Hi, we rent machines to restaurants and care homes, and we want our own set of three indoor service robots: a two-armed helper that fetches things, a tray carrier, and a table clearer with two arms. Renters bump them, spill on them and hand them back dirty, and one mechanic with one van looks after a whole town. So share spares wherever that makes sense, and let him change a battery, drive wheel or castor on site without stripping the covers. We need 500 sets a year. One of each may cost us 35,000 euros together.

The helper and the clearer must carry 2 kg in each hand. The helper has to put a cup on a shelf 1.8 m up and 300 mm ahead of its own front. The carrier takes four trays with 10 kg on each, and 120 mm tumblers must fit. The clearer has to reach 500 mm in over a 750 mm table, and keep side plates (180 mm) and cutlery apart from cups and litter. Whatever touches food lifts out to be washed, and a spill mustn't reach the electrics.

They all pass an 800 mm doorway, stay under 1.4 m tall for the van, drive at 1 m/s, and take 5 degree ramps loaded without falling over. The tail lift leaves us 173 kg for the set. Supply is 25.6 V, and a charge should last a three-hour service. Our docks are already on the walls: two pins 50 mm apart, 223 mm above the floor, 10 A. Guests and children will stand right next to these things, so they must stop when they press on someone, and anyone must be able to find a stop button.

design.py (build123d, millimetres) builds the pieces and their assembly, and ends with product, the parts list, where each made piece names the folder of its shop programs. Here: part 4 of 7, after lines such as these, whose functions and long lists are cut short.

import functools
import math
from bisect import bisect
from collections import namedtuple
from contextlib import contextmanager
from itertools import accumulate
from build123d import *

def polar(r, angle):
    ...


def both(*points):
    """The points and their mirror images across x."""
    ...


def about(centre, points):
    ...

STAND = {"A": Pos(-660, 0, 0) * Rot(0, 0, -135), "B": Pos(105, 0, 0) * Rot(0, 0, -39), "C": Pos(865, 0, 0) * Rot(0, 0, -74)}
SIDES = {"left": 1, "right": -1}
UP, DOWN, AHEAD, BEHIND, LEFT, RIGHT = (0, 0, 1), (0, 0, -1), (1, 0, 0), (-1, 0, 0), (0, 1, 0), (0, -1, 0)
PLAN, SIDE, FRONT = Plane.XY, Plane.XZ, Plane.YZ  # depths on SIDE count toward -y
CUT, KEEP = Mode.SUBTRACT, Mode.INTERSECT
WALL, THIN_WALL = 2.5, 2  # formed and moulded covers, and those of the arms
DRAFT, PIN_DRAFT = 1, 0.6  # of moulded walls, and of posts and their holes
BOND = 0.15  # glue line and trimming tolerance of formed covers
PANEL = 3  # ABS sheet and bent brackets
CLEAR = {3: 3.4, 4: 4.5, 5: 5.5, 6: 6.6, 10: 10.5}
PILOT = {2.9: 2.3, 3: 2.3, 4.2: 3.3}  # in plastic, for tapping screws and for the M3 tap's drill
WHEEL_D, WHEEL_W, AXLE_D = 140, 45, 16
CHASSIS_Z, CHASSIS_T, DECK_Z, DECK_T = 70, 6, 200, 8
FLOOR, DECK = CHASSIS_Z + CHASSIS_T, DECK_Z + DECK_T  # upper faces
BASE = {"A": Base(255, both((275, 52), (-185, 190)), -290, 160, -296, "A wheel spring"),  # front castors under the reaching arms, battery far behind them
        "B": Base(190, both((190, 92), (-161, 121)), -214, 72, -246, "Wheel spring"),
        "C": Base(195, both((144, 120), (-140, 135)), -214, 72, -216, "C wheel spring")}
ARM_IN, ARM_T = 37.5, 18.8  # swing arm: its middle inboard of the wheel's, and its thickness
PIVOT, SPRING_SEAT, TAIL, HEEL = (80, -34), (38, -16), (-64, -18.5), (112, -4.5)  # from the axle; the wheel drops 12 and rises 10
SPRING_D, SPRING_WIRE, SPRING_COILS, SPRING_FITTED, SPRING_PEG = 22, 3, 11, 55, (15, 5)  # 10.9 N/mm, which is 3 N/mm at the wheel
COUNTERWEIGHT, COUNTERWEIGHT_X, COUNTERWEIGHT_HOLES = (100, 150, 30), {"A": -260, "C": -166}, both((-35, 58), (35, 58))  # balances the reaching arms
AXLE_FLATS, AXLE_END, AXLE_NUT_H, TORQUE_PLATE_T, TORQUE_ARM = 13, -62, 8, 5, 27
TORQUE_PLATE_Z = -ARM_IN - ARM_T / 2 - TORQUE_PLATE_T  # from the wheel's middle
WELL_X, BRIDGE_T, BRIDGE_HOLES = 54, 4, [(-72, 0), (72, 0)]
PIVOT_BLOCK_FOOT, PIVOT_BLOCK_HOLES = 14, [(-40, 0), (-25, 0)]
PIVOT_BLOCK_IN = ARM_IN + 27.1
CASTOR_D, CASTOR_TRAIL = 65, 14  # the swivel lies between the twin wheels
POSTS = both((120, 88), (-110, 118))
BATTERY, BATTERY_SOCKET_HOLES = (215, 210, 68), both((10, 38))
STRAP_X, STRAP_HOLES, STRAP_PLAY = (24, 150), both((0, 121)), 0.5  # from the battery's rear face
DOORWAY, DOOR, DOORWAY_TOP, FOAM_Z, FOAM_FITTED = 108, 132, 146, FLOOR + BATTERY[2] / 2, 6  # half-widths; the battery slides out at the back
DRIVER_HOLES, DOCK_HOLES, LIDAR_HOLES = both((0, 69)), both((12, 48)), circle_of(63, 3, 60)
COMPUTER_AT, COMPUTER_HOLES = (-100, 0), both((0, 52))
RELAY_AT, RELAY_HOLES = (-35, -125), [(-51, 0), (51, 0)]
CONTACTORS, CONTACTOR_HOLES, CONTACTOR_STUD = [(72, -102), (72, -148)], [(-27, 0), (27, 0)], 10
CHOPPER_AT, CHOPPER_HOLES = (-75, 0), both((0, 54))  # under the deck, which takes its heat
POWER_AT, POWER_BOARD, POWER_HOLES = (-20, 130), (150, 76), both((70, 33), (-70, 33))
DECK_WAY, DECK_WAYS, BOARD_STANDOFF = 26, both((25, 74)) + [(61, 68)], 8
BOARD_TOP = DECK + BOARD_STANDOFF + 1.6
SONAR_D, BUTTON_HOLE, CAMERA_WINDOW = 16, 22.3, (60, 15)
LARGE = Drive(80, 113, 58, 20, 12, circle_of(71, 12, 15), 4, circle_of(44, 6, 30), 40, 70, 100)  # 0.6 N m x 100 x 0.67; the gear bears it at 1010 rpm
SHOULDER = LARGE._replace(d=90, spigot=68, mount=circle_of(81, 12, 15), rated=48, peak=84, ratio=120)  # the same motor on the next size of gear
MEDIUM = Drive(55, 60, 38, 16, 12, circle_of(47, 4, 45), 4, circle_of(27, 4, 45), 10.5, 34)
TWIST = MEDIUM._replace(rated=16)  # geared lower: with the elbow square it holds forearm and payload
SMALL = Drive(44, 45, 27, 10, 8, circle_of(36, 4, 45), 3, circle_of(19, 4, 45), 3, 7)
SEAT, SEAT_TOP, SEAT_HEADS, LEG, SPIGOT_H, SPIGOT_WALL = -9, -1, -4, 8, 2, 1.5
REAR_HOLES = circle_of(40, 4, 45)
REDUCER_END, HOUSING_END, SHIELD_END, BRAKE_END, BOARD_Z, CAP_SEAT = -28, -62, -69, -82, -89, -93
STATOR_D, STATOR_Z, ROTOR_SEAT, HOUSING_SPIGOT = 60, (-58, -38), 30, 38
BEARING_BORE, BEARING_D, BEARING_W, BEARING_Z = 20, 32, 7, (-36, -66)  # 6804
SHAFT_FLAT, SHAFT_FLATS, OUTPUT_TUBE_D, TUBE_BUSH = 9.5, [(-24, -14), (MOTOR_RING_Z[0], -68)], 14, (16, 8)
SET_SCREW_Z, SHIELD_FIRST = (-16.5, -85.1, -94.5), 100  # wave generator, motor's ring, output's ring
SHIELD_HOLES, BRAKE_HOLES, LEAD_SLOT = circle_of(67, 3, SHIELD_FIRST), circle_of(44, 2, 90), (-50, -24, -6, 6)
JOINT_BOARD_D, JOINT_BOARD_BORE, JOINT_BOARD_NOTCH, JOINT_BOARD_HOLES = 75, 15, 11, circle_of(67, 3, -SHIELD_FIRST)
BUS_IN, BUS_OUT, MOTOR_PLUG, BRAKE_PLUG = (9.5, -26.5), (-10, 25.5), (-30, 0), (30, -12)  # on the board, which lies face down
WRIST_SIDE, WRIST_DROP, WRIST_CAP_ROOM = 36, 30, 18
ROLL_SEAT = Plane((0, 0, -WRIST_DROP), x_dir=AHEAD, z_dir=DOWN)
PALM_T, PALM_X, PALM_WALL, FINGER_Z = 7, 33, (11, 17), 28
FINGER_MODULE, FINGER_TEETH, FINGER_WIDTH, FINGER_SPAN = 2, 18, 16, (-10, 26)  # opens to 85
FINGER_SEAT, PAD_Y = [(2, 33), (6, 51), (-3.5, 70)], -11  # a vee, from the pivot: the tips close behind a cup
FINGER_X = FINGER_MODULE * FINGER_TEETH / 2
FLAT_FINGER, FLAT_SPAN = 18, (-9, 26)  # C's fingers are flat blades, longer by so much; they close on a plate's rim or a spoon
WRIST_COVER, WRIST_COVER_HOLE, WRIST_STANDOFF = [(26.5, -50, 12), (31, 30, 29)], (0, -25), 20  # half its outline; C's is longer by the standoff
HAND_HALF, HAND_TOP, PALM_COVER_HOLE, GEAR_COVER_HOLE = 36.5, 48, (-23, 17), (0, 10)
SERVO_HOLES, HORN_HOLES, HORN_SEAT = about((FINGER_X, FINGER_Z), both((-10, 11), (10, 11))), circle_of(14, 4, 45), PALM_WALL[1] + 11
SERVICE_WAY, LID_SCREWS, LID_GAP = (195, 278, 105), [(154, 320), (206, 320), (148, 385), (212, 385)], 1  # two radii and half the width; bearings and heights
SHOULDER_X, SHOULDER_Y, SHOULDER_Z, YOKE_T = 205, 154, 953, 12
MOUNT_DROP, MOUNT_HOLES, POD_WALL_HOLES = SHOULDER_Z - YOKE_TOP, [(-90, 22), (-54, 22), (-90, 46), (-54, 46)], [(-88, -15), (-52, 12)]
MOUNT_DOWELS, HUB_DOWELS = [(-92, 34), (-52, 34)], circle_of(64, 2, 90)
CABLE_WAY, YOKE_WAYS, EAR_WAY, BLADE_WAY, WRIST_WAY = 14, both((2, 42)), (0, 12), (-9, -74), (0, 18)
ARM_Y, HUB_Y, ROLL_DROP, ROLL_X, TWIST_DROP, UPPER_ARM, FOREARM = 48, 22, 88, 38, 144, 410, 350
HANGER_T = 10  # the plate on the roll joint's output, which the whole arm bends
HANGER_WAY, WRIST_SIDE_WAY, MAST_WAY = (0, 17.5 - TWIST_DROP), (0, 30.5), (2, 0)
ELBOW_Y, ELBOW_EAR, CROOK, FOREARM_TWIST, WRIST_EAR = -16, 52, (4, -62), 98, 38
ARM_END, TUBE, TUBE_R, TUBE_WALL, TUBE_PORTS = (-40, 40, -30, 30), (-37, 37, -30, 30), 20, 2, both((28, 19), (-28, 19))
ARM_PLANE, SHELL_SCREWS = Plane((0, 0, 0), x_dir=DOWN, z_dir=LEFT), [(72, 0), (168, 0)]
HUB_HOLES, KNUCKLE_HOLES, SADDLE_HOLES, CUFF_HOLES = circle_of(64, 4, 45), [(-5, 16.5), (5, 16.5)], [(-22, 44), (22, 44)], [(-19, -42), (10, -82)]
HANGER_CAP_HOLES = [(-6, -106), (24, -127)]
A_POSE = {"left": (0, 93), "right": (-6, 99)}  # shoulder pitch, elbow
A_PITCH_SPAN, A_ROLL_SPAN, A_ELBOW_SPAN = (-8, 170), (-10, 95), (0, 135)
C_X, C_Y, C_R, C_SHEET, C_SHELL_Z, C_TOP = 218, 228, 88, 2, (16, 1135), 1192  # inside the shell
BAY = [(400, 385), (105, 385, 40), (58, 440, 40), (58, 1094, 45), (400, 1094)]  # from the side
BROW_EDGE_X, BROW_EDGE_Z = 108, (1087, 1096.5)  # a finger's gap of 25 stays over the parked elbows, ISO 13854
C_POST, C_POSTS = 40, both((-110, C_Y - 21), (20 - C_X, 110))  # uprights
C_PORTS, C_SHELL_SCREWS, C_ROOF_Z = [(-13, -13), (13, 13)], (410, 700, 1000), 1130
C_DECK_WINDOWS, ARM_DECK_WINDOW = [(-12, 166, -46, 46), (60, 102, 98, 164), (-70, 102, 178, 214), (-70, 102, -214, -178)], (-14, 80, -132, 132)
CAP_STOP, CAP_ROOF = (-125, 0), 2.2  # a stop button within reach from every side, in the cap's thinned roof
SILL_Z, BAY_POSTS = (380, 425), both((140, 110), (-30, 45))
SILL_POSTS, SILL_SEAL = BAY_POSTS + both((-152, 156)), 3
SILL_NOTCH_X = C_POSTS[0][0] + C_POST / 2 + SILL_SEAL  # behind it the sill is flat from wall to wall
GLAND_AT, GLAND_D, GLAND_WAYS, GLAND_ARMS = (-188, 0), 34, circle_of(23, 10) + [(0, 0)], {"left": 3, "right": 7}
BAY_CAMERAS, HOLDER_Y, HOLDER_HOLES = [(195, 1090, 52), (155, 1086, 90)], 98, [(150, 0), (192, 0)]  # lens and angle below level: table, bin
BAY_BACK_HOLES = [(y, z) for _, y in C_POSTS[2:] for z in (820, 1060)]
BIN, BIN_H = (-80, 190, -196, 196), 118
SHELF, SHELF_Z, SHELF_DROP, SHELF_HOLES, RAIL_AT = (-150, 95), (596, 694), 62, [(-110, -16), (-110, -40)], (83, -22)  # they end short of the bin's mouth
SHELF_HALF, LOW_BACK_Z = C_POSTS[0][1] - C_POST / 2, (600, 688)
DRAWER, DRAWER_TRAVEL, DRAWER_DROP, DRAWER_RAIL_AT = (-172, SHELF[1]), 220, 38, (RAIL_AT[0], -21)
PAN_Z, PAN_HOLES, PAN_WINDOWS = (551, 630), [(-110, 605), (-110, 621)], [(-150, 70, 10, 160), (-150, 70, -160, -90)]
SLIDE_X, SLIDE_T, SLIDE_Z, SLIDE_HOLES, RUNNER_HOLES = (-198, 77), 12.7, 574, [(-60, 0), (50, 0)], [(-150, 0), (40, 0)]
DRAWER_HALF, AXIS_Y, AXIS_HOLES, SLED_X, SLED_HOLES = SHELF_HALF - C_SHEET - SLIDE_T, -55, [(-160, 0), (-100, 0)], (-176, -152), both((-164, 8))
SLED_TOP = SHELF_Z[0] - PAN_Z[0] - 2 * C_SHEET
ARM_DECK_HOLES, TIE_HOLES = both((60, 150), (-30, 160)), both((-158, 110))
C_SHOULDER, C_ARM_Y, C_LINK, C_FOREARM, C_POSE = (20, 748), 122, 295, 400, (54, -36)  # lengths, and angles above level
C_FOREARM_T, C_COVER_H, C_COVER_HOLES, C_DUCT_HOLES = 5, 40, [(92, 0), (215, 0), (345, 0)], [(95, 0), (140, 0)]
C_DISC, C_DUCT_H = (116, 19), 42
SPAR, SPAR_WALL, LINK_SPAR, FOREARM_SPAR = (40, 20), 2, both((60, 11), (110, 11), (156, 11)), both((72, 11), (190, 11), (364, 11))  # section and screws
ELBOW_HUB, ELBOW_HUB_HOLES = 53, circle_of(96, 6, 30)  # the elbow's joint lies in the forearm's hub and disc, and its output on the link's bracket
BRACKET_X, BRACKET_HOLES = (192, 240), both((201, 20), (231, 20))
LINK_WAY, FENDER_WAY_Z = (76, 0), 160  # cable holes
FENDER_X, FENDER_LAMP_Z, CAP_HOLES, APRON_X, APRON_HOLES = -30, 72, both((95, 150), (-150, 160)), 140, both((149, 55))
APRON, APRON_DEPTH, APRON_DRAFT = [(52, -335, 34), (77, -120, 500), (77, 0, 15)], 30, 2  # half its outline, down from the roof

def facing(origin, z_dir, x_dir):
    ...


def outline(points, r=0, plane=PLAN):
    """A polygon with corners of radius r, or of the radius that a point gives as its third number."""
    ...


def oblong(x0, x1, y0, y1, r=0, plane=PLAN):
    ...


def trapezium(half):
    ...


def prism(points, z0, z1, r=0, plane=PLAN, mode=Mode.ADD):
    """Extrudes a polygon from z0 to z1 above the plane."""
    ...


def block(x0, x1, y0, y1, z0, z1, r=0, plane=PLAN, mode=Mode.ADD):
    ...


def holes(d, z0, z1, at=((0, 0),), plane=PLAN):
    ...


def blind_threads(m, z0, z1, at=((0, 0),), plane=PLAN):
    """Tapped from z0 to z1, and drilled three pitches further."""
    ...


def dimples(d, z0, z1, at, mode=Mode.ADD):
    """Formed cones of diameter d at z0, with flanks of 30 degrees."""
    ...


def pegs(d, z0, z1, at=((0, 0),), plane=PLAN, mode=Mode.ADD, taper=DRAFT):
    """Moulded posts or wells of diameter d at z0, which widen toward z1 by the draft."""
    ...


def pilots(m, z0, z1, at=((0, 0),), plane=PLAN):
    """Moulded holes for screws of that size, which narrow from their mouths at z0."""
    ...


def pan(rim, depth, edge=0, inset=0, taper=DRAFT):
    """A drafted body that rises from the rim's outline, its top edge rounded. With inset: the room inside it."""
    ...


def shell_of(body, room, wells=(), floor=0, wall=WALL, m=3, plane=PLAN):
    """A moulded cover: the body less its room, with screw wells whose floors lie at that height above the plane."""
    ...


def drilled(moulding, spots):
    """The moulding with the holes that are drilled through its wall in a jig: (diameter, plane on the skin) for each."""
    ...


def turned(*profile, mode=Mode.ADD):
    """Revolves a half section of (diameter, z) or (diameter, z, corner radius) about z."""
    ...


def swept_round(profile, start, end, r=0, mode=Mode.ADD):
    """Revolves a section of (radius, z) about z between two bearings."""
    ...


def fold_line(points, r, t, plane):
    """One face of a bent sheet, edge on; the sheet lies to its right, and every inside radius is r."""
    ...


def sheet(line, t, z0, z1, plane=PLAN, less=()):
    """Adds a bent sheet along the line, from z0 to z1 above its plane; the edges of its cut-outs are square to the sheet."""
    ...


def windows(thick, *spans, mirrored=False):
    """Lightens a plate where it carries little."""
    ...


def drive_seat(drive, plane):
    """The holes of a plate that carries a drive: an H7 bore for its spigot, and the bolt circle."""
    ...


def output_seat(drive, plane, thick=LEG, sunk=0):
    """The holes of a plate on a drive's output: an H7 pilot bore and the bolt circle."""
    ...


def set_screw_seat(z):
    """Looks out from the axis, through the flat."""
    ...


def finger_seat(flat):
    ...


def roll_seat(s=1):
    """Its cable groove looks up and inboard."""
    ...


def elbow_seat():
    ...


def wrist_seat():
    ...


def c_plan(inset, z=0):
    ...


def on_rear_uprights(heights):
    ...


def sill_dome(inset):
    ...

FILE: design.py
@functools.cache
def sill_body(inset):
    """The dome and its flat back, before they are trimmed."""
    side, front = C_Y + 32 - 1.16 * inset, C_POSTS[0][0] + 12 - 1.16 * inset
    with BuildPart() as p:
        extrude(oblong(-side, front, -side, side, 36 - 1.16 * inset, PLAN.offset(SILL_Z[0])), SILL_Z[1] - SILL_Z[0] - inset, dir=UP, taper=30)
        add(sill_dome(inset))
    return p.part


def upright_ways(play, r):
    with BuildSketch() as sketch:
        with Locations(*C_POSTS):
            RectangleRounded(C_POST + 2 * play, C_POST + 2 * play, r)
    return sketch.sketch


def sill_trim():
    """What is routed off the sill's back, to clear the shell and the uprights."""
    x, y = C_POSTS[0]
    with BuildSketch() as sketch:
        add(oblong(-300, x, -300, 300) - c_plan(SILL_SEAL))
        reach = C_POST / 2 + SILL_SEAL
        with Locations(*both((x, y + 30))):
            RectangleRounded(2 * reach, 2 * reach + 60, 10.5)
        with Locations(*about((-30, 0), C_POSTS[2:])):
            RectangleRounded(2 * reach + 60, 2 * reach, 10.5)
    return sketch.sketch


def gland_hole():
    with BuildSketch() as sketch, Locations(GLAND_AT):
        Circle(GLAND_D / 2)
    return sketch.sketch


def make_sill():
    """The bay's floor: it roofs the electrics from wall to wall, and sheds what is spilt over the shell's front edge."""
    with BuildPart() as p:
        add(sill_body(0))
        add(sill_body(WALL), mode=CUT)
        extrude(sill_trim() + gland_hole(), 500, dir=UP, mode=CUT)
        holes(CLEAR[6], 0, 500, SILL_POSTS)
        holes(7, 0, 500, both((C_X - C_R + 52, C_Y - C_R + 52)))  # lamp leads
    return p.part


def make_sill_seal():
    """One bead round the sill; along the flanks it fills the gutter to the level of the bay's edge."""
    with BuildPart() as p:
        extrude(c_plan(0, SILL_Z[0]), BAY[0][1] - SILL_Z[0], dir=UP)
        block(-300, SILL_NOTCH_X, -300, 300, 0, 500, mode=CUT)
        for y in (-C_Y, C_Y - 28):  # shuts the gutter against the side upright
            block(SILL_NOTCH_X - 8, SILL_NOTCH_X, y, y + 28, *SILL_Z)
        extrude(Pos(0, 0, SILL_Z[1]) * (sill_trim() & c_plan(0)), 6, dir=DOWN)
        add(sill_dome(0) & block(SILL_NOTCH_X, 300, -300, 300, 0, 400, mode=Mode.PRIVATE), mode=CUT)
        extrude(upright_ways(0, 3), 500, dir=UP, mode=CUT)
    return p.part


def make_cable_gland():
    with BuildPart() as p:
        turned((0, -8), (GLAND_D - 0.4, -8), (GLAND_D - 0.4, 0), (GLAND_D + 10, 0), (GLAND_D + 10, 3), (GLAND_D, 10), (0, 10))
        holes(3, -8, 10, GLAND_WAYS)
        holes(5.5, -8, 10, [GLAND_WAYS[k] for k in GLAND_ARMS.values()])
    return p.part


def make_brow_safety_edge():
    """Covers the sheet's edge over the arms, and stops them on a hand."""
    low, high = BROW_EDGE_Z
    with BuildPart() as p:
        extrude(c_plan(-C_SHEET - 2, low) - c_plan(2, low), high - low, dir=UP)
        fillet(p.faces().sort_by(Axis.Z)[0].edges(), 2.5)
        extrude(c_plan(-C_SHEET, BAY[-1][1]) - c_plan(0, BAY[-1][1]), 10, dir=UP, mode=CUT)
        block(-300, BROW_EDGE_X, -300, 300, low, high, mode=CUT)
    return p.part


def bay_camera_seat(x, z, dip):
    ahead, down = polar(1, dip)
    return facing((x, 0, z), (ahead, 0, -down), LEFT).offset(-16)


def make_camera_holder():
    """Hangs behind the brow: one camera looks at the table in front of the hands, the other into the bin."""
    with BuildPart() as p:
        prism([(139, C_ROOF_Z), (139, 1090, 2), (177, 1085, 2), (204, 1105, 2), (204, C_ROOF_Z)], -16, 16, plane=SIDE)
        for camera in BAY_CAMERAS:
            holes(24.2, -6, 30, plane=bay_camera_seat(*camera))
            block(-4, 20, -4, 4, -10, -5, plane=bay_camera_seat(*camera), mode=CUT)  # the lead leaves sideways
        holes(PILOT[4.2], C_ROOF_Z - 11, C_ROOF_Z, HOLDER_HOLES)
    return p.part


def make_corner_lamp():
    r = [C_R - 1 - z * math.tan(math.radians(30)) for z in (14, 32)]
    with BuildPart() as p:
        swept_round([(r[0], 14), (r[0] + 4, 16, 2), (r[1] + 4, 34, 2), (r[1], 32)], -45, 45)
    return p.part


@functools.cache
def bin_body(inset):
    with BuildPart() as p:
        extrude(oblong(BIN[0] + inset, BIN[1] - inset, BIN[2] + inset, BIN[3] - inset, 62 - inset, PLAN.offset(BIN_H)), inset - BIN_H, dir=UP, taper=3)
        fillet(p.faces().sort_by(Axis.Z)[0].edges(), 9 - inset)
        dimples(19 + 1.2 * inset, inset, inset + 5.5, BAY_POSTS, CUT)
    return p.part


def make_bin():
    """A closed tub: its dimples sit over the sill's screws, and it lifts and draws out forward."""
    with BuildPart() as p:
        add(bin_body(0))
        add(bin_body(WALL), mode=CUT)
    return p.part


def channel_line(half, leg, t):
    """The outside of a channel, edge on; its legs point up or down."""
    points = [(-half, leg), (-half, 0), (half, 0), (half, leg)]
    return fold_line(points[::1 if leg < 0 else -1], t, t, FRONT)


def shelf_line():
    return channel_line(SHELF_HALF, -SHELF_DROP, PANEL)


def drawer_line():
    return channel_line(DRAWER_HALF, -DRAWER_DROP, C_SHEET)


def drawer_pan_line():
    return channel_line(SHELF_HALF, PAN_Z[1] - PAN_Z[0], C_SHEET)


def make_shelf():
    with BuildPart() as p:
        sheet(shelf_line(), PANEL, *SHELF, FRONT)
        holes(CLEAR[6], -300, 300, SHELF_HOLES + [RAIL_AT], SIDE)
        holes(CLEAR[6], -PANEL, 0, ARM_DECK_HOLES)
    return p.part


def make_drawer_pan():
    """Carries the drawer's slides and axis, and closes its sides."""
    with BuildPart() as p:
        sheet(drawer_pan_line(), C_SHEET, *DRAWER, FRONT)
        windows(C_SHEET, *PAN_WINDOWS)
        holes(CLEAR[6], -300, 300, about((0, -PAN_Z[0]), PAN_HOLES), SIDE)
        holes(CLEAR[4], -300, 300, about((0, SLIDE_Z - PAN_Z[0]), SLIDE_HOLES), SIDE)
        holes(CLEAR[4], 0, C_SHEET, about((0, AXIS_Y), AXIS_HOLES))
    return p.part


def make_drawer():
    with BuildPart() as p:
        sheet(drawer_line(), C_SHEET, *DRAWER, FRONT)
        holes(CLEAR[6], -300, 300, [DRAWER_RAIL_AT], SIDE)
        holes(CLEAR[4], -300, 300, about((0, SLIDE_Z - SHELF_Z[0]), RUNNER_HOLES), SIDE)
        holes(CLEAR[5], -C_SHEET, 0, about((0, AXIS_Y), SLED_HOLES))  # oversize: the sled finds its own line
    return p.part


def make_drawer_slide():
    with BuildPart() as p:
        block(*SLIDE_X, -17.5, 17.5, 0, 11)
        block(*SLIDE_X, -14.05, 14.05, 6.55, 9.05, mode=CUT)
        block(*SLIDE_X, -11.05, 11.05, 9, 11, mode=CUT)
        holes(4, 0, 7, SLIDE_HOLES)
    return p.part


def make_drawer_runner():
    with BuildPart() as p:
        block(*SLIDE_X, -14, 14, 6.6, 9)
        block(*SLIDE_X, -11, 11, 9, SLIDE_T)
        holes(4, 0, SLIDE_T, RUNNER_HOLES)
    return p.part


def make_drawer_axis():
    way = SLED_X[0] - 0.05, SLED_X[1] + DRAWER_TRAVEL + 0.05
    with BuildPart() as p:
        block(-205, 75, -20, 20, 0, 30, 2)
        block(-170, -90, 20, 56, 0, 36, 3)  # motor and driver
        block(*way, -15.05, 15.05, 13.95, 26.05, mode=CUT)
        block(*way, -6.05, 6.05, 26, 30, mode=CUT)
        holes(4, 0, 8, AXIS_HOLES)
    return p.part


def make_drawer_sled():
    with BuildPart() as p:
        block(*SLED_X, -15, 15, 14, 26)
        block(*SLED_X, -6, 6, 26, 31)
        block(*SLED_X, -15, 15, 31, SLED_TOP)
        holes(4, SLED_TOP - 8, SLED_TOP, SLED_HOLES)
    return p.part


def rail(half, low):
    """The hollow front of a shelf, with a screw port."""
    with BuildPart() as p:
        prism([(-6, low, 2), (16, low, 9), (16, 15, 9), (-6, 15, 2)], -half, half, plane=SIDE)
        prism([(-4, low + 2, 1.5), (14, low + 2, 7), (14, -5, 1.5), (-4, -5, 1.5)], -half, half, plane=SIDE, mode=CUT)
        prism([(-4, 5, 1.5), (12, 5, 1.5), (12, 13, 5), (-4, 13, 1.5)], -half, half, plane=SIDE, mode=CUT)
        holes(5, -half, half, plane=SIDE)
        holes(6, half - 18, half, plane=SIDE)
        holes(6, -half, 18 - half, plane=SIDE)
    return p.part


def make_shelf_rail():
    return rail(SHELF_HALF - PANEL, -SHELF_DROP - RAIL_AT[1])


def make_drawer_rail():
    return rail(DRAWER_HALF - C_SHEET, -20)


def make_low_back():
    """Closes the bay's back behind the drawer."""
    with BuildPart() as p:
        block(-184, 184, *LOW_BACK_Z, C_POST - C_X, C_POST - C_X + 2, 4, FRONT)
        holes(CLEAR[4], -C_X, 0, on_rear_uprights([sum(LOW_BACK_Z) / 2]), FRONT)
    return p.part


@functools.cache
def dish_tray_body(inset):
    with BuildPart() as p:
        extrude(oblong(inset - 120, SHELF[1] + 3 - inset, inset - 100, 172 - inset, 25 - inset, PLAN.offset(28)), inset - 28, dir=UP, taper=10)
        fillet(p.faces().sort_by(Axis.Z)[0].edges(), 8 - inset)
    return p.part


def make_dish_tray():
    with BuildPart() as p:
        add(dish_tray_body(0))
        add(dish_tray_body(WALL), mode=CUT)
    return p.part


def make_tray_mat():
    """Keeps the loose tray from sliding."""
    with BuildPart() as p:
        block(-115, SHELF[1] - 2, -75, 167, 0, 2, 20)
    return p.part


def make_arm_deck():
    with BuildPart() as p:
        block(C_POST - C_X + 0.5, SHELF[1], -186, 186, 0, DECK_T, 10)
        windows(DECK_T, ARM_DECK_WINDOW)
        holes(6, 0, DECK_T, both(*[(C_SHOULDER[0] + x, C_ARM_Y - y) for x, y in MOUNT_HOLES]) + ARM_DECK_HOLES + TIE_HOLES)
        holes(5, 0, DECK_T, both(*[(C_SHOULDER[0] + x, C_ARM_Y - y) for x, y in MOUNT_DOWELS]))
    return p.part


def make_deck_tie():
    with BuildPart() as p:
        prism([(0, 0), (35, 0), (35, 4), (4, 4), (4, 35), (0, 35)], -130, 130, plane=SIDE)
        holes(CLEAR[6], 0, 4, both((20, TIE_HOLES[0][1])))
        holes(CLEAR[6], 0, 4, [(y, 22) for _, y in TIE_HOLES], FRONT)
    return p.part


def make_lower_link():
    with BuildPart() as p:
        prism([(-38, -36, 35), (BRACKET_X[1], -43, 6), (BRACKET_X[1], 43, 6), (-38, 36, 35)], 0, LEG)
        output_seat(LARGE, PLAN)
        holes(4, 0, LEG, LINK_SPAR)
        holes(CLEAR[5], 0, LEG, BRACKET_HOLES)
        holes(CABLE_WAY, 0, LEG, [LINK_WAY])
    return p.part


def make_elbow_bracket():
    """Steps the link inboard, to the output of the elbow's joint."""
    with BuildPart() as p:
        prism([(BRACKET_X[0], -29), (C_LINK + 29, -29, 28), (C_LINK + 29, 29, 28), (BRACKET_X[0], 29)], -SPAR[1] - LEG, -SPAR[1])
        block(*BRACKET_X, -29, 29, -SPAR[1], 0)
        output_seat(LARGE, facing((C_LINK, 0, -SPAR[1]), DOWN, AHEAD))
        blind_threads(5, 0, -14, BRACKET_HOLES)
        holes(26, -SPAR[1] - LEG, 0, [(sum(BRACKET_X) / 2, 0)])
    return p.part


def spar(fixings):
    """A box tube that backs an arm's plate and carries its cable."""
    (w, h), ends = SPAR, (fixings[0][0] - 8, fixings[-1][0] + 8)
    block(-w / 2, w / 2, 0, h, *ends, plane=FRONT)
    block(SPAR_WALL - w / 2, w / 2 - SPAR_WALL, SPAR_WALL, h - SPAR_WALL, *ends, plane=FRONT, mode=CUT)
    holes(CLEAR[4], 0, SPAR_WALL, fixings)
    holes(8, h - SPAR_WALL, h, fixings)  # for screw and key


def make_link_spar():
    with BuildPart() as p:
        spar(LINK_SPAR)
        holes(CABLE_WAY + 2, 0, SPAR_WALL, [LINK_WAY])
        holes(PILOT[4.2], SPAR[1] - SPAR_WALL, SPAR[1], C_DUCT_HOLES)
    return p.part


def make_forearm_spar():
    with BuildPart() as p:
        spar(FOREARM_SPAR)
        holes(CLEAR[4], 0, SPAR[1], C_COVER_HOLES)
    return p.part


def make_elbow_hub():
    """A cup round the elbow's joint; its flange carries the forearm."""
    bore, end = LARGE.d + 1, -ELBOW_HUB
    with BuildPart() as p:
        turned((bore + 1, end), (104, end), (104, end + 7), (bore + 6, end + 7), (bore + 6, SEAT_TOP - 1), (bore + 4, SEAT_TOP), (LARGE.spigot, SEAT_TOP),
               (LARGE.spigot, SEAT), (bore, SEAT), (bore, end + 0.5))
        drive_seat(LARGE, PLAN)
        holes(4, end, end + 7, ELBOW_HUB_HOLES)
    return p.part


def make_link_duct():
    """Covers the spar, the bracket and the cable on the link's inner side; toward the elbow its wall is cut back for the hub."""
    rim, hub = facing((0, 0, 0), DOWN, AHEAD), -SPAR[1] - 1
    plan = outline([(49, -38, 15), (C_LINK + 44, -45, 43), (C_LINK + 44, 45, 43), (49, 38, 15)])
    with BuildPart() as p:
        add(shell_of(*[rim * pan(plan, C_DUCT_H, 12, inset) for inset in (0, THIN_WALL)], C_DUCT_HOLES, SPAR[1], m=4, plane=rim))
        prism([(BRACKET_X[1], 0), (BRACKET_X[1] + 8, hub, 4), (C_LINK + 60, hub), (C_LINK + 60, 0)], -60, 60, plane=SIDE, mode=CUT)
    return p.part


def c_forearm_outline(inset, z=0):
    with BuildSketch(PLAN.offset(z)) as sketch:
        Circle(76)
        add(outline([(0, -40), (C_FOREARM + 33, -32, 31), (C_FOREARM + 33, 32, 31), (0, 40)]))
        fillet(vertices().filter_by(lambda v: 50 < v.X < 70), 160)
        if inset:
            offset(amount=-inset)
    return sketch.sketch


def make_forearm_plate():
    with BuildPart() as p:
        extrude(c_forearm_outline(0), C_FOREARM_T, dir=UP)
        holes(LARGE.d + 1, 0, C_FOREARM_T)
        block(0, 54, -6, 6, 0, C_FOREARM_T, 4, mode=CUT)  # the cable leaves the joint here
        holes(CLEAR[4], 0, C_FOREARM_T, ELBOW_HUB_HOLES)
        holes(CLEAR[4], 0, C_FOREARM_T, C_COVER_HOLES)
        holes(CLEAR[3], 0, C_FOREARM_T, about((C_FOREARM, 0), REAR_HOLES))
        holes(4, 0, C_FOREARM_T, FOREARM_SPAR)
        holes(DECK_WAY, 0, C_FOREARM_T, [(C_FOREARM, 0)])  # over the actuator's bore and sockets
    return p.part


@functools.cache
def c_forearm_body(inset):
    top = C_FOREARM_T + C_COVER_H - inset
    with BuildPart() as p:
        extrude(c_forearm_outline(inset, C_FOREARM_T), C_COVER_H - inset, dir=UP, taper=3)
        fillet(p.faces().sort_by(Axis.Z)[-1].edges(), 16 - inset)
        dimples(C_DISC[0] - 1.2 * inset, top, top + C_DISC[1], [(0, 0)])  # the elbow's disc
    return p.part


def make_forearm_cover():
    with BuildPart() as p:
        add(c_forearm_body(0))
        add(c_forearm_body(WALL), mode=CUT)
        split(bisect_by=PLAN.offset(C_FOREARM_T + BOND))
    return p.part


def make_cover_boss():
    return bonded_boss(C_COVER_H - WALL - BOND - SPAR[1])


def make_cap_boss():
    return bonded_boss(C_TOP - CAP_ROOF - BOND - C_SHELL_Z[1])


def bonded_boss(high):
    """A screw post whose flange is bonded under a formed cover; beyond the screw it is cored."""
    grip, flare = min(high, 17.5), 2 * math.tan(math.radians(DRAFT))
    with BuildPart() as p:
        turned((0, 0), (8.5, 0), (8.5 + flare * high, high - WALL, 1.5), (20 - flare * WALL, high - WALL), (20, high), (0, high))
        pilots(4.2, 0, grip)
        if high > grip:
            pegs(4.6, grip, high, mode=CUT)
    return p.part


@functools.cache
def cap_body(inset):
    x, y, r, lean = C_X + C_SHEET - inset, C_Y + C_SHEET - inset, C_R + C_SHEET - inset, 8 - 0.13 * inset
    with BuildPart() as p:
        loft([oblong(-x - 0.5, x + 4 - 0.47 * inset, -y - 0.5, y + 0.5, r, PLAN.offset(C_SHELL_Z[1] - 4)),
              oblong(lean - x, x - 58 + 0.44 * inset, lean - y, y - lean, r - lean, PLAN.offset(C_TOP - CAP_ROOF * inset / WALL))])
        fillet(p.faces().sort_by(Axis.Z)[-1].edges(), 14 - inset)
    return p.part


def make_c_cap():
    with BuildPart() as p:
        add(cap_body(0))
        add(cap_body(WALL), mode=CUT)
        split(bisect_by=PLAN.offset(C_SHELL_Z[1] + BOND))
        holes(BUTTON_HOLE, C_TOP - 5, C_TOP + 1, [CAP_STOP])
    return p.part


def make_bay_back():
    with BuildPart() as p:
        block(-184, 184, SHELF_Z[1] + 56, C_ROOF_Z - 10, C_POST - C_X, C_POST - C_X + 2, 4, FRONT)
        holes(CLEAR[4], -C_X, 0, BAY_BACK_HOLES, FRONT)
    return p.part


def make_bay_side():
    with BuildPart() as p:
        block(C_POSTS[0][0] + C_POST / 2 + 2, BAY[2][0] - 4, BAY[2][1], C_ROOF_Z - 10, -1, 1, 4, SIDE)
    return p.part


def apron_moulding():
    return shell_of(*[pan(outline(trapezium(APRON)), APRON_DEPTH, 13, inset, APRON_DRAFT) for inset in (0, WALL)])


def apron_seat():
    """The apron leans by its draft, so that its top wall lies flat under the roof."""
    ahead, up = polar(1, APRON_DRAFT)
    return facing((APRON_X, 0, C_ROOF_Z), (ahead, 0, up), LEFT)


def apron_holes():
    return [(CLEAR[4], Plane(apron_seat().location.inverse() * Pos(x, y, C_ROOF_Z))) for x, y in APRON_HOLES]


def make_apron():
    return drilled(apron_moulding(), apron_holes())


# ---- The build: each call places copies, and notes their body and their step of the order
PLACES, BODIES, JOINS, JOINTS, DRIVES, COUPLES, SPRINGS, STOPS, CABLES, TOOLS = {}, {}, [], [], [], [], [], [], [], []
BENCHES = [[]]


def point(frame, p=(0, 0, 0)):
    return [round(v, 4) for v in (frame * Pos(p)).position]


def heading(frame, way):
    return [round(v, 6) for v in (frame * Pos(way)).position - frame.position]


def place(piece, body, frame):
    PLACES.setdefault(piece, []).append(frame)
    name = f"{piece}-{len(PLACES[piece])}"
    BODIES.setdefault(body, []).append(name)
    return name


def step(names, frame, way, travel):
    """way: where it comes from, or a list of straight moves from its place outward."""
    BENCHES[-1].append({"put": names, "path": [heading(frame, move) for move in way]} if isinstance(way, list)
                       else {"put": names, "from": heading(frame, way), "travel": travel})
    return names


def put(piece, body, frame, way=UP, travel=150, **joins):
    """Fits one copy; glue=, press= and the like name the copy that it is joined to."""
    name, = step([place(piece, body, frame)], frame, way, travel)
    JOINS.extend([name, other, how] for how, other in joins.items())
    return name


def put_all(piece, body, frame, points, z, travel=60):
    return step([place(piece, body, frame * Pos(x, y, z)) for x, y in points], frame, UP, travel)


def put_unit(parts, frame, way=UP, travel=100):
    """Fits a bought unit: (piece, body) for each of its parts."""
    return step([place(piece, body, frame) for piece, body in parts], frame, way, travel)

def screws(size, body, frame, points, z, way=UP, *onward):
    """Screws whose heads bear at z, driven from above or below; onward: the further moves that lead outside."""
    piece, clear = ("Screw " if size[0] == "M" else "Tapping screw ") + size, float(size.split("x")[1]) + 20
    turn = Rot(0, 0, 0) if way == UP else Rot(180, 0, 0)
    step([place(piece, body, frame * Pos(x, y, z) * turn) for x, y in points], frame, [Vector(way) * clear, *onward] if onward else way, clear)


@contextmanager
def bench(name, frame, way=UP, travel=200):
    """What is fitted inside is built aside, and then goes in as one."""
    BENCHES.append([])
    yield
    steps = BENCHES.pop()
    BENCHES[-1].append({"group": name, "steps": steps})
    step(["@" + name], frame, way, travel)


def hinge(name, on, moves, frame, span=None, axis=UP, **more):
    JOINTS.append({"name": name, "type": "hinge", "on": on, "moves": moves, "at": point(frame), "axis": heading(frame, axis),
                   **({"range": list(span)} if span else {}), **more})


def stations(d, runs):
    """Body, place and way at each point of a cable. Each run is a body, a frame and points in it. Long legs are tied down near their ends, and lie straight."""
    corners = [(body, Vector(point(frame, p))) for body, frame, *points in runs for p in points]
    spots = corners[:1]
    for (body, a), (onto, b) in zip(corners, corners[1:]):
        way, tied = (b - a).normalized(), (b - a).length > 12 * d
        spots += [(body, a + way * 4 * d, way), (onto, b - way * 4 * d, way)] * tied + [(onto, b)]
    legs = [(b[1] - a[1]).normalized() for a, b in zip(spots, spots[1:])]
    ways = [legs[0], *((a + b).normalized() for a, b in zip(legs, legs[1:])), legs[-1]]
    return [(body, p, (*fixed, way)[0]) for (body, p, *fixed), way in zip(spots, ways)]


def cable(d, *runs):
    CABLES.append({"d": d, "finish": "black rubber", "through": [[body, list(p), list(way)] for body, p, way in stations(d, runs)]})


def cores(bundle, *runs):
    """Loose cores side by side; the bundle gives each one's diameter and place."""
    laid = stations(4, runs)
    across, lines = Plane(laid[0][1], z_dir=laid[0][2]).x_dir, [[] for _ in bundle]
    for body, p, way in laid:
        across = (across - way * across.dot(way)).normalized()
        for line, (_, u, v) in zip(lines, bundle):
            line.append([body, list(p + across * u + way.cross(across) * v), list(way)])
    CABLES.extend({"d": d, "finish": "black rubber", "through": line} for (d, *_), line in zip(bundle, lines))


def driving(robot, distance):
    turn = math.degrees(2 * distance / WHEEL_D)
    return {f"{robot} travel": distance, f"{robot} left wheel": turn, f"{robot} right wheel": turn}


def c_arm(side, *angles):
    return {f"C {side} {joint}": angle for joint, angle in zip(("shoulder", "elbow", "wrist pitch", "wrist roll", "grip"), angles)}


def copies(piece, shape):
    return [frame * shape for frame in PLACES[piece]]


def made(folder, material, finish, **more):
    return {"folder": folder, "material": material, "finish": finish, **more}


def bought(name, grams=None, finish=None, tapped=None, **more):
    return {key: value for key, value in (("bought", name), ("grams", grams), ("finish", finish), ("threads", tapped), *more.items()) if value}


def fit_bush(piece, body, frame, into):
    """Lines a cable hole in metal."""
    put(piece, body, frame, travel=30, glue=into)


def fit_seal(piece, body, frame, *between):
    seal = place(piece, body, frame)
    BENCHES[-1].append({"put": [seal], "in_place": "poured"})
    JOINS.extend([seal, other, "glue"] for other in between)


def fit_dowels(piece, body, frame, points, z, into):
    JOINS.extend([dowel, into, "press"] for dowel in put_all(piece, body, frame, points, z))


def fit_button(piece, body, frame, panel, nut_way=DOWN):
    put(piece, body, frame, travel=50)
    put("Button nut", body, frame * Pos(0, 0, -panel - 4), nut_way, 30)


def swing_to(x, z):
    """The angle at which that corner of a swing arm meets the chassis plate."""
    dx, dz = x - PIVOT[0], z - PIVOT[1]
    reach = math.hypot(dx, dz)
    return math.copysign(math.degrees(math.asin(dz / reach) - math.asin((CHASSIS_Z - WHEEL_D / 2 - PIVOT[1]) / reach)), -dx)


def fit_wheel(robot, side, chassis):
    f, base, s = STAND[robot], f"{robot} base", SIDES[side]
    swing, wheel, out = f"{robot} {side} swing arm", f"{robot} {side} wheel", (0, s, 0)
    seat = f * Pos(PIVOT[0], s * (BASE[robot].half_track - PIVOT_BLOCK_IN), CHASSIS_Z)
    axle = f * Pos(0, s * (BASE[robot].half_track - ARM_IN), WHEEL_D / 2)
    pivot = axle * facing((PIVOT[0], 0, PIVOT[1]), out, UP).location
    bridge, foot = axle * Pos(0, 0, FLOOR - WHEEL_D / 2), axle * Pos(SPRING_SEAT[0], 0, SPRING_SEAT[1])
    top = foot * Pos(0, 0, SPRING_FITTED)
    with bench(swing, f, DOWN):
        arm = put("Swing arm", swing, axle)
        put("Pivot bush", swing, pivot * Pos(0, 0, -ARM_T / 2), DOWN, press=arm)
        put("Spring peg", swing, foot)
        screws("M5x12", swing, foot, [(0, 0)], SPRING_PEG[1])
        hub = axle * facing((0, s * ARM_IN, 0), out, UP).location
        motor = put_unit([("Hub motor stator", swing), ("Hub motor wheel", wheel)], hub)
        put("Torque plate", swing, hub * Pos(0, 0, TORQUE_PLATE_Z), DOWN)
        screws("M6x20", swing, hub, [(-TORQUE_ARM, 0)], TORQUE_PLATE_Z, DOWN)
        put("Axle nut", swing, hub * Pos(0, 0, TORQUE_PLATE_Z - AXLE_NUT_H), DOWN)
        put("Pivot washer", base, pivot * Pos(0, 0, ARM_IN + 15 - PIVOT_BLOCK_IN), DOWN)  # keeps the bolt's shoulder out of the aluminium
        put("Pivot block", base, seat, (0, -s, 0))
        put("Pivot bolt", base, pivot * Pos(0, 0, ARM_T / 2 + 0.1))
    screws("M6x20", base, seat, PIVOT_BLOCK_HOLES, -PIVOT_BLOCK_FOOT, DOWN)
    SPRINGS.append({"copy": put(BASE[robot].spring, base, foot), "from": [base, point(top)], "to": [swing, point(foot)]})
    with bench(f"{robot} {side} bridge", f):
        put("Spring bridge", base, bridge)
        put("Spring peg", base, top * Pos(0, 0, -SPRING_PEG[1]), DOWN)
        screws("M5x10", base, top, [(0, 0)], -SPRING_PEG[1], DOWN)
    screws("M5x10", base, bridge, BRIDGE_HOLES, BRIDGE_T)
    span = swing_to(*HEEL), swing_to(*TAIL)
    hinge(swing, base, swing, axle * Pos(PIVOT[0], 0, PIVOT[1]), span, LEFT)  # it follows a 5 degree ramp's foot, and castors on a 20 mm step
    STOPS.extend({"joint": swing, "at": end, "between": [arm, chassis]} for end in span)
    hinge(wheel, swing, wheel, axle * Pos(0, s * ARM_IN, 0), axis=LEFT)
    DRIVES.append({"joint": wheel, "by": motor, "rated": 5, "peak": 12, "speed": 990, "brake": True})


def fit_running_gear(robot):
    """Chassis, castors, sprung wheels, counterweight, battery bay, wheel driver and posts."""
    f, base, sizes = STAND[robot], f"{robot} base", BASE[robot]
    chassis = put(f"{robot} chassis", base, f * Pos(0, 0, CHASSIS_Z))
    for x, y in sizes.castors:
        put("Castor nut", base, f * Pos(x, y, FLOOR), weld=chassis)  # a castor screws in from below
    for side in SIDES:
        fit_wheel(robot, side, chassis)
    for k, (x, y) in enumerate(sizes.castors, 1):
        at, fork, wheel = f * Pos(x, y, 0), f"{robot} castor {k}", f"{robot} castor wheel {k}"
        put_unit([("Castor stem", base), ("Castor fork", fork), ("Castor wheel", wheel)], at, DOWN)
        hinge(fork, base, fork, at * Pos(0, 0, 60))
        hinge(wheel, fork, wheel, at * Pos(-CASTOR_TRAIL, 0, CASTOR_D / 2), axis=LEFT)
    for x in STRAP_X:
        put("Battery strap", base, f * Pos(sizes.battery_x + x, 0, FLOOR))
        screws("M4x8", base, f, about((sizes.battery_x + x, 0), STRAP_HOLES), FLOOR + 2)
    for piece, x, fixings in (("Wheel driver", sizes.driver_x, DRIVER_HOLES), ("Battery socket", sizes.battery_x + BATTERY[0], BATTERY_SOCKET_HOLES)):
        put(piece, base, f * Pos(x, 0, FLOOR))
        screws("M4x10", base, f, about((x, 0), fixings), FLOOR + 4)
    put_all("Deck post", base, f, POSTS, FLOOR)
    screws("M6x20", base, f, POSTS, CHASSIS_Z, DOWN)
    if robot in COUNTERWEIGHT_X:
        weight = f * Pos(COUNTERWEIGHT_X[robot], 0, CHASSIS_Z - COUNTERWEIGHT[2] / 2)
        put("Counterweight", base, weight, DOWN)
        screws("M6x35", base, weight, COUNTERWEIGHT_HOLES, -COUNTERWEIGHT[2] / 2, DOWN)


def fit_battery(robot, door):
    """Slides the battery into its socket, and puts the door on."""
    f, base, x = STAND[robot], f"{robot} base", BASE[robot].battery_x
    put("Battery", base, f * Pos(x, 0, FLOOR), BEHIND, 320)
    with bench(door, f, BEHIND):
        put("Foam strip", base, f * facing((x - FOAM_FITTED, 0, FOAM_Z), AHEAD, LEFT).location, glue=put(door, base, f))


@contextmanager
def on_well_nuts(robot, cover, planes):
    """What is fitted inside is screwed to well nuts in the cover; their screws swell them behind the wall."""
    seats = [STAND[robot] * plane.location for plane in planes]
    for seat in seats:
        put("Well nut", f"{robot} base", seat, press=cover)
    yield
    for seat in seats:
        screws("M4x16", f"{robot} base", seat, [(0, 0)], LID_GAP + WALL)


def fit_deck(robot):
    """The deck, with the brake chopper under it."""
    f, base = STAND[robot] * Pos(0, 0, DECK_Z), f"{robot} base"
    deck, seat = put(f"{robot} deck", base, f), f * Pos(CHOPPER_AT) * Rot(180, 0, 0)
    put("Brake chopper", base, seat)
    screws("M4x12", base, seat, CHOPPER_HOLES, 4)
    return deck


def fit_electrics(robot):
    """Screws the deck down, and fits what stands on it."""
    f, base = STAND[robot], f"{robot} base"
    screws("M6x20", base, f, POSTS, DECK)
    for piece, at, fixings in (("Computer", COMPUTER_AT, COMPUTER_HOLES), ("Safety relay", RELAY_AT, RELAY_HOLES),
                               *[("Contactor", at, CONTACTOR_HOLES) for at in CONTACTORS], ("Charging contacts", (BASE[robot].dock_x, 0), DOCK_HOLES)):
        put(piece, base, f * Pos(*at, DECK))
        screws("M4x12", base, f, about(at, fixings), DECK + 4)
    for x, y in DECK_WAYS:
        fit_bush("Deck sleeve", base, f * Pos(x, y, DECK_Z), f"{robot} deck-1")
    put_all("Standoff 8", base, f, about(POWER_AT, POWER_HOLES), DECK)
    put("Power board", base, f * Pos(*POWER_AT, DECK + BOARD_STANDOFF))
    screws("M3x6", base, f, about(POWER_AT, POWER_HOLES), BOARD_TOP)


def fit_set_screw(body, f, z, r):
    put("Set screw M3x4", body, f * set_screw_seat(z).offset(r + 4).location, travel=45)


def fit_large_joint(drive, name, on, moves, f, span, axis=UP, turned_to=None, dark=False, way=DOWN, rides=False):
    """Builds a joint on the bench, and screws it to its seat; turned_to is the frame of its output. One that rides has its housing on the outer link."""
    rotor, board, between_plugs = f"{name} rotor", f * Pos(0, 0, BOARD_Z) * Rot(180, 0, 0), f * Rot(0, 0, -60)
    shade, size = "dark " * dark, "shoulder " * (drive is SHOULDER)
    with bench(f"{name} joint", f, way, 120):
        housing = put(f"{shade}{size}joint housing".capitalize(), on, f)
        front = put_unit([("Bearing outer ring", on), ("Bearing inner ring", rotor)], f * Pos(0, 0, BEARING_Z[0]), DOWN)
        stator = put("Motor stator", on, f, DOWN, glue=housing)
        with bench(rotor, f, DOWN):
            shaft = put("Rotor shaft", rotor, f)
            put("Tube bush", rotor, f * Pos(0, 0, SHAFT_FLATS[1][0]), DOWN, press=shaft)
            magnets = put("Motor rotor", rotor, f, DOWN, glue=shaft)
            rear = put_unit([("Bearing outer ring", on), ("Bearing inner ring", rotor)], f * Pos(0, 0, BEARING_Z[1]), DOWN)
        with bench(f"{name} shield", f, DOWN):
            put("End shield", on, f)
            put("Wave washer", on, f * Pos(0, 0, BEARING_Z[1]))
        put_all("Shield standoff", on, f * Rot(180, 0, 0), JOINT_BOARD_HOLES, -SHIELD_END)
        put_unit([("Brake body", on), ("Brake disc", rotor)], f, DOWN)
        screws("M3x20", on, f, BRAKE_HOLES, BRAKE_END, DOWN)
        put("Motor encoder ring", rotor, f, DOWN)
        fit_set_screw(rotor, f, SET_SCREW_Z[1], SHAFT_FLAT)
        wave = put(f"{size}wave generator".capitalize(), rotor, f)
        fit_set_screw(rotor, f, SET_SCREW_Z[0], SHAFT_FLAT)
        with bench(f"{name} reducer", f):
            _, output = step([place(f"{size}reducer ring".capitalize(), on, f), place(f"{size}reducer output".capitalize(), moves, turned_to or f)], f, UP, 50)
            put("Output tube", moves, f, press=output)
        put("Joint board", on, board)
        put("Output encoder ring", moves, between_plugs, DOWN)
        fit_set_screw(moves, between_plugs, SET_SCREW_Z[2], OUTPUT_TUBE_D / 2 - 0.02)
        put(f"{shade}joint cap".capitalize(), on, f, DOWN)
        screws("M3x10", on, f, SHIELD_HOLES, CAP_SEAT, DOWN)
    screws("M3x30", on, f, drive.mount, SEAT_HEADS)
    JOINS.extend([a, b, "press"] for a, b in ((front[0], housing), (front[1], shaft), (rear[1], shaft)))
    cable(3, (on, f, (LEAD_SLOT[1] - 3, 0, STATOR_Z[0]), (LEAD_SLOT[1] - 3, 0, HOUSING_END)), (on, board, (*MOTOR_PLUG, -17), (*MOTOR_PLUG, 0)))
    cable(2, (on, board, (*polar(25, -50), -17), (*polar(31, -35), -16), (*BRAKE_PLUG, -9), (*BRAKE_PLUG, 0)))
    hinge(name, *((moves, on) if rides else (on, moves)), f * Pos(0, 0, -18), span, axis)
    hinge(rotor, on, rotor, f * Pos(0, 0, -48), axis=-Vector(axis) if rides else axis)
    COUPLES.append({"follows": rotor, "drive": name, "ratio": drive.ratio + 1, "between": [wave, output], "unit": True})
    DRIVES.append({"joint": name, "by": [stator, magnets], "rated": drive.rated, "peak": drive.peak, "speed": 60, "brake": True})


def fit_actuator(drive, name, on, moves, f, span, speed=120, axis=UP, by_rear=False):
    size = "Medium" if drive is MEDIUM else "Small"
    parts = put_unit([(f"{size} actuator case", on), (f"{size} actuator output", moves)], f, UP if by_rear else DOWN, 160)
    if by_rear:
        screws("M3x10", on, f, REAR_HOLES, -drive.length - 5, DOWN)
    else:
        screws("M3x10", on, f, drive.mount, SEAT_HEADS)
    hinge(name, on, moves, f * Pos(0, 0, -15), span, axis)
    DRIVES.append({"joint": name, "by": parts, "rated": drive.rated, "peak": drive.peak, "speed": speed, "brake": True})


def fit_hand(arm, w, dark=False, roll=0):
    """Wrist knuckle, roll actuator and gripper, on the output of the wrist pitch actuator."""
    wrist, hand, drive, idle = (f"{arm} {link}" for link in ("wrist", "hand", "drive finger", "idle finger"))
    shade = (lambda piece: "Dark " + piece.lower()) if dark else str
    g = w * ROLL_SEAT.location
    seat, pad_y = finger_seat(dark), -PALM_WALL[1] - FINGER_WIDTH / 2 if dark else PAD_Y
    put(shade("Wrist knuckle"), wrist, w, [(0, -4, 0), (0, 0, -100)])
    screws("M4x12", wrist, w * facing((0, WRIST_SIDE, 0), RIGHT, UP).location, MEDIUM.output, LEG - 3)
    parts = put_unit([("Small actuator case", wrist), ("Small actuator output", hand)], g, [(0, 0, -12), (120, 0, 0)])
    screws("M3x10", wrist, g, SMALL.mount, SEAT_HEADS)
    hinge(f"{arm} wrist roll", wrist, hand, g * Pos(0, 0, -15), (-150, 150))
    DRIVES.append({"joint": f"{arm} wrist roll", "by": parts, "rated": SMALL.rated, "peak": SMALL.peak, "speed": 120, "brake": True})
    if dark:
        put_all("Standoff 20", wrist, w * SIDE.location, [WRIST_COVER_HOLE], SMALL.d / 2 + 1)
    put(shade("Wrist cover"), wrist, w, RIGHT)
    screws("M3x8", wrist, w * SIDE.location, [WRIST_COVER_HOLE], SMALL.d / 2 + 1 + WRIST_STANDOFF * dark + THIN_WALL)
    g *= Rot(0, 0, roll)
    across = g * SIDE.location
    palm = put(shade("Palm"), hand, g)
    fit_bush("Pilot bush", hand, g * Pos(0, 0, PALM_T), palm)
    screws("M3x10", hand, g, SMALL.output, PALM_T - 3)
    servo = put_unit([("Grip servo case", hand), ("Grip servo horn", drive)], g, [(0, 8, 0), (0, 0, 80)])
    screws("M3x8", hand, across, SERVO_HOLES, PALM_WALL[1] - 3)
    fingers = []
    for s, piece, link, joint in ((1, "Drive finger", drive, f"{arm} grip"), (-1, "Idle finger", idle, idle)):
        pivot = g * Pos(s * FINGER_X, 0, FINGER_Z)
        with bench(link, g, [(0, -FINGER_WIDTH - 1, 0), (0, 0, 90)]):
            fingers.append(put(shade(piece), link, pivot))
            for (x0, z0), (x1, z1) in zip(seat, seat[1:]):
                flank = facing((s * (x0 + x1) / 2, pad_y, (z0 + z1) / 2), (s * (z0 - z1), 0, x1 - x0), (s * (x1 - x0), 0, z1 - z0))
                put(shade("Finger pad"), link, pivot * flank.location, glue=fingers[-1])
        hinge(joint, hand, link, pivot * Pos(0, -PALM_WALL[1], 0), (FLAT_SPAN if dark else FINGER_SPAN) if s > 0 else None, LEFT)
    screws("M3x16", drive, across, about((FINGER_X, FINGER_Z), HORN_HOLES), HORN_SEAT)
    put("Finger bolt", hand, across * Pos(-FINGER_X, FINGER_Z, PALM_WALL[1] + FINGER_WIDTH), travel=30)
    put(shade("Palm cover"), hand, g, LEFT)
    screws("M3x8", hand, across, [PALM_COVER_HOLE], PALM_WALL[0] - WALL, DOWN, (0, 0, -40))
    put(shade("Gear cover"), hand, g, RIGHT)
    screws("M3x8", hand, across, [GEAR_COVER_HOLE], PALM_WALL[1] + WALL)
    COUPLES.append({"follows": idle, "drive": f"{arm} grip", "ratio": -1, "between": fingers[::-1]})
    DRIVES.append({"joint": f"{arm} grip", "by": servo, "rated": 4.5, "peak": 9, "speed": 90, "brake": True})  # 4.5 N m / (2 x 51 mm) = 44 N on each finger, 33 N in C
    TOOLS.append({"on": palm, "at": point(g, (0, pad_y, FINGER_Z + seat[1][1])), "payload_kg": 2})


def fit_twist(drive, name, on, moves, f, link, span, speed):
    """An actuator in the top of an arm tube; the bracket above goes on its output."""
    size = "Twist" if drive is TWIST else "Medium"
    put("Twist plate", moves, f)
    parts = put_unit([(f"{size} actuator case", moves), (f"{size} actuator output", on)], f, DOWN)
    screws("M3x10", moves, f, MEDIUM.mount, SEAT_HEADS)
    put(f"{link} tube", moves, f * Pos(0, 0, SEAT), DOWN)
    screws("M4x16", moves, f, TUBE_PORTS, SEAT + 4)
    for turn in (0, 180):
        half = f * Pos(0, 0, SEAT) * Rot(0, 0, turn)
        put(f"{link} shell", moves, half, LEFT)
        screws("2.9x9.5", moves, half * ARM_PLANE.location, SHELL_SCREWS, TUBE[3] + WALL)
    hinge(name, on, moves, f * Pos(0, 0, -15), span)
    DRIVES.append({"joint": name, "by": parts[::-1], "rated": drive.rated, "peak": drive.peak, "speed": speed, "brake": True})


def fit_bushed(piece, body, f, way, hole):
    """A bracket with a bush in its cable way."""
    with bench(f"{body} bracket", f, way):
        bracket = put(piece, body, f)
        fit_bush("Cable bush", body, f * hole, bracket)
    return bracket


def a_arm_frames(side):
    """Shoulder, elbow (on the upper arm), forearm and wrist."""
    pitch, bend = A_POSE[side]
    shoulder = STAND["A"] * Pos(SHOULDER_X, SIDES[side] * ARM_Y, SHOULDER_Z) * Rot(0, -pitch, 0)
    elbow, hand = shoulder * Pos(0, 0, -UPPER_ARM), Rot(0, 0, 90 - 90 * SIDES[side])
    return shoulder, elbow * hand, elbow * Rot(0, -bend, 0) * hand, elbow * Rot(0, -bend, 0) * Pos(0, 0, -FOREARM) * hand


def fit_a_knuckle(side):
    s, knuckle, f = SIDES[side], f"A {side} knuckle", a_arm_frames(side)[0]
    hub = f * facing((0, s * (SHOULDER_Y - ARM_Y), 0), (0, -s, 0), BEHIND).location
    with bench(f"A {side} hub", hub, [(0, 0, 24), (-150, 0, 0)]):
        fit_dowels("Dowel 4x16", knuckle, hub, HUB_DOWELS, SHOULDER_Y - ARM_Y - HUB_Y - 9, put("Shoulder hub", knuckle, hub))
    screws("M4x16", knuckle, hub, LARGE.output, LEG, UP, (0, 0, 70), (-150, 0, 0))
    put(f"Shoulder knuckle {side}", knuckle, f, [(0, -s * 8, 0), (150, 0, 0)])
    screws("M5x20", knuckle, hub, HUB_HOLES, SHOULDER_Y - ARM_Y - HUB_Y + 10)


def fit_a_arm(side):
    s, arm, first = SIDES[side], f"A {side}", len(JOINTS)
    knuckle, hanger, upper, blade, forearm = (f"{arm} {link}" for link in ("knuckle", "hanger", "upper arm", "elbow blade", "forearm"))
    f, e, g, w = a_arm_frames(side)
    roll, elbow, wrist = f * roll_seat(s).location, e * elbow_seat().location, w * wrist_seat().location
    fit_large_joint(LARGE, f"{arm} shoulder roll", knuckle, hanger, roll, A_ROLL_SPAN, (0, 0, s), way=[(0, 0, -11.2), (-95, 0, 0), (0, 0, 200)])
    put(f"Knuckle hood {side}", knuckle, f)
    screws("M3x8", knuckle, f, [(x, s * y) for x, y in KNUCKLE_HOLES], 37 + WALL)
    with bench(f"{arm} arm", f, AHEAD):
        fit_twist(TWIST, f"{arm} upper twist", hanger, upper, f * Pos(0, 0, -TWIST_DROP), "Upper arm", (-120, 120), 90)
        bracket = put("Arm hanger" + " right" * (s < 0), hanger, f)
        fit_bush("Cable bush", hanger, f * FRONT.location * Pos(*HANGER_WAY, ROLL_X + HANGER_T - LEG), bracket)
        screws("M4x12", hanger, f, MEDIUM.output, 6 - TWIST_DROP)
        fit_bushed("Elbow ear", upper, e, DOWN, Pos(*EAR_WAY, ELBOW_EAR))
        screws("M4x20", upper, e, TUBE_PORTS, ELBOW_EAR, DOWN)
        fit_large_joint(LARGE, f"{arm} elbow", upper, blade, elbow, [a - A_POSE[side][1] for a in A_ELBOW_SPAN], (0, 0, s), g * elbow_seat().location)
        put("Elbow saddle", upper, e, LEFT)
        screws("2.9x13", upper, e * SIDE.location, SADDLE_HOLES, SEAT_HEADS - ELBOW_Y)
        with bench(forearm, g, RIGHT):
            fit_twist(MEDIUM, f"{arm} forearm twist", blade, forearm, g * Pos(0, 0, -FOREARM_TWIST), "Forearm", (-150, 150), 120)
            fit_bushed(f"Elbow blade {side}", blade, g * Rot(0, 0, 90 - 90 * s), UP, facing((BLADE_WAY[0], s * ELBOW_Y, BLADE_WAY[1]), (0, -s, 0), UP).location)
            screws("M4x16", blade, g, MEDIUM.output, LEG - FOREARM_TWIST)
            put(f"Forearm cuff {side}", blade, g * Rot(0, 0, 90 - 90 * s))
            screws("M3x10", blade, g * SIDE.location, [(s * x, z) for x, z in CUFF_HOLES], LEG - ELBOW_Y + 4)
            ear = fit_bushed("Wrist ear", forearm, w, DOWN, Pos(*WRIST_WAY, WRIST_EAR))
            fit_bush("Cable bush", forearm, w * facing((0, WRIST_SIDE - SEAT_TOP, WRIST_SIDE_WAY[1]), LEFT, UP).location, ear)
            screws("M4x16", forearm, w, TUBE_PORTS, WRIST_EAR + 4, DOWN)
            fit_actuator(MEDIUM, f"{arm} wrist pitch", forearm, f"{arm} wrist", wrist, (-90, 90), axis=(0, 0, s))
            fit_hand(arm, w)
            put("Wrist cap", forearm, wrist, DOWN)
            screws("M3x8", forearm, wrist, REAR_HOLES[::2], -MEDIUM.length - WALL, DOWN)
        screws("M4x16", blade, g * elbow_seat().location, LARGE.output, LEG)
    for joint in JOINTS[first:]:  # the arm leaves its twin and the body before it uses these ranges to their ends
        if joint["name"].endswith(("shoulder roll", "twist", "elbow")):
            joint["after"] = {name: angle for name, angle in ((f"{arm} shoulder pitch", 90), (f"{arm} shoulder roll", 45)) if name != joint["name"]}
    screws("M4x16", hanger, roll, LARGE.output, LEG)
    put("Hanger cap" + " right" * (s < 0), hanger, f, AHEAD)
    screws("M3x8", hanger, f * FRONT.location, [(s * y, z) for y, z in HANGER_CAP_HOLES], ROLL_X + HANGER_T + WALL)
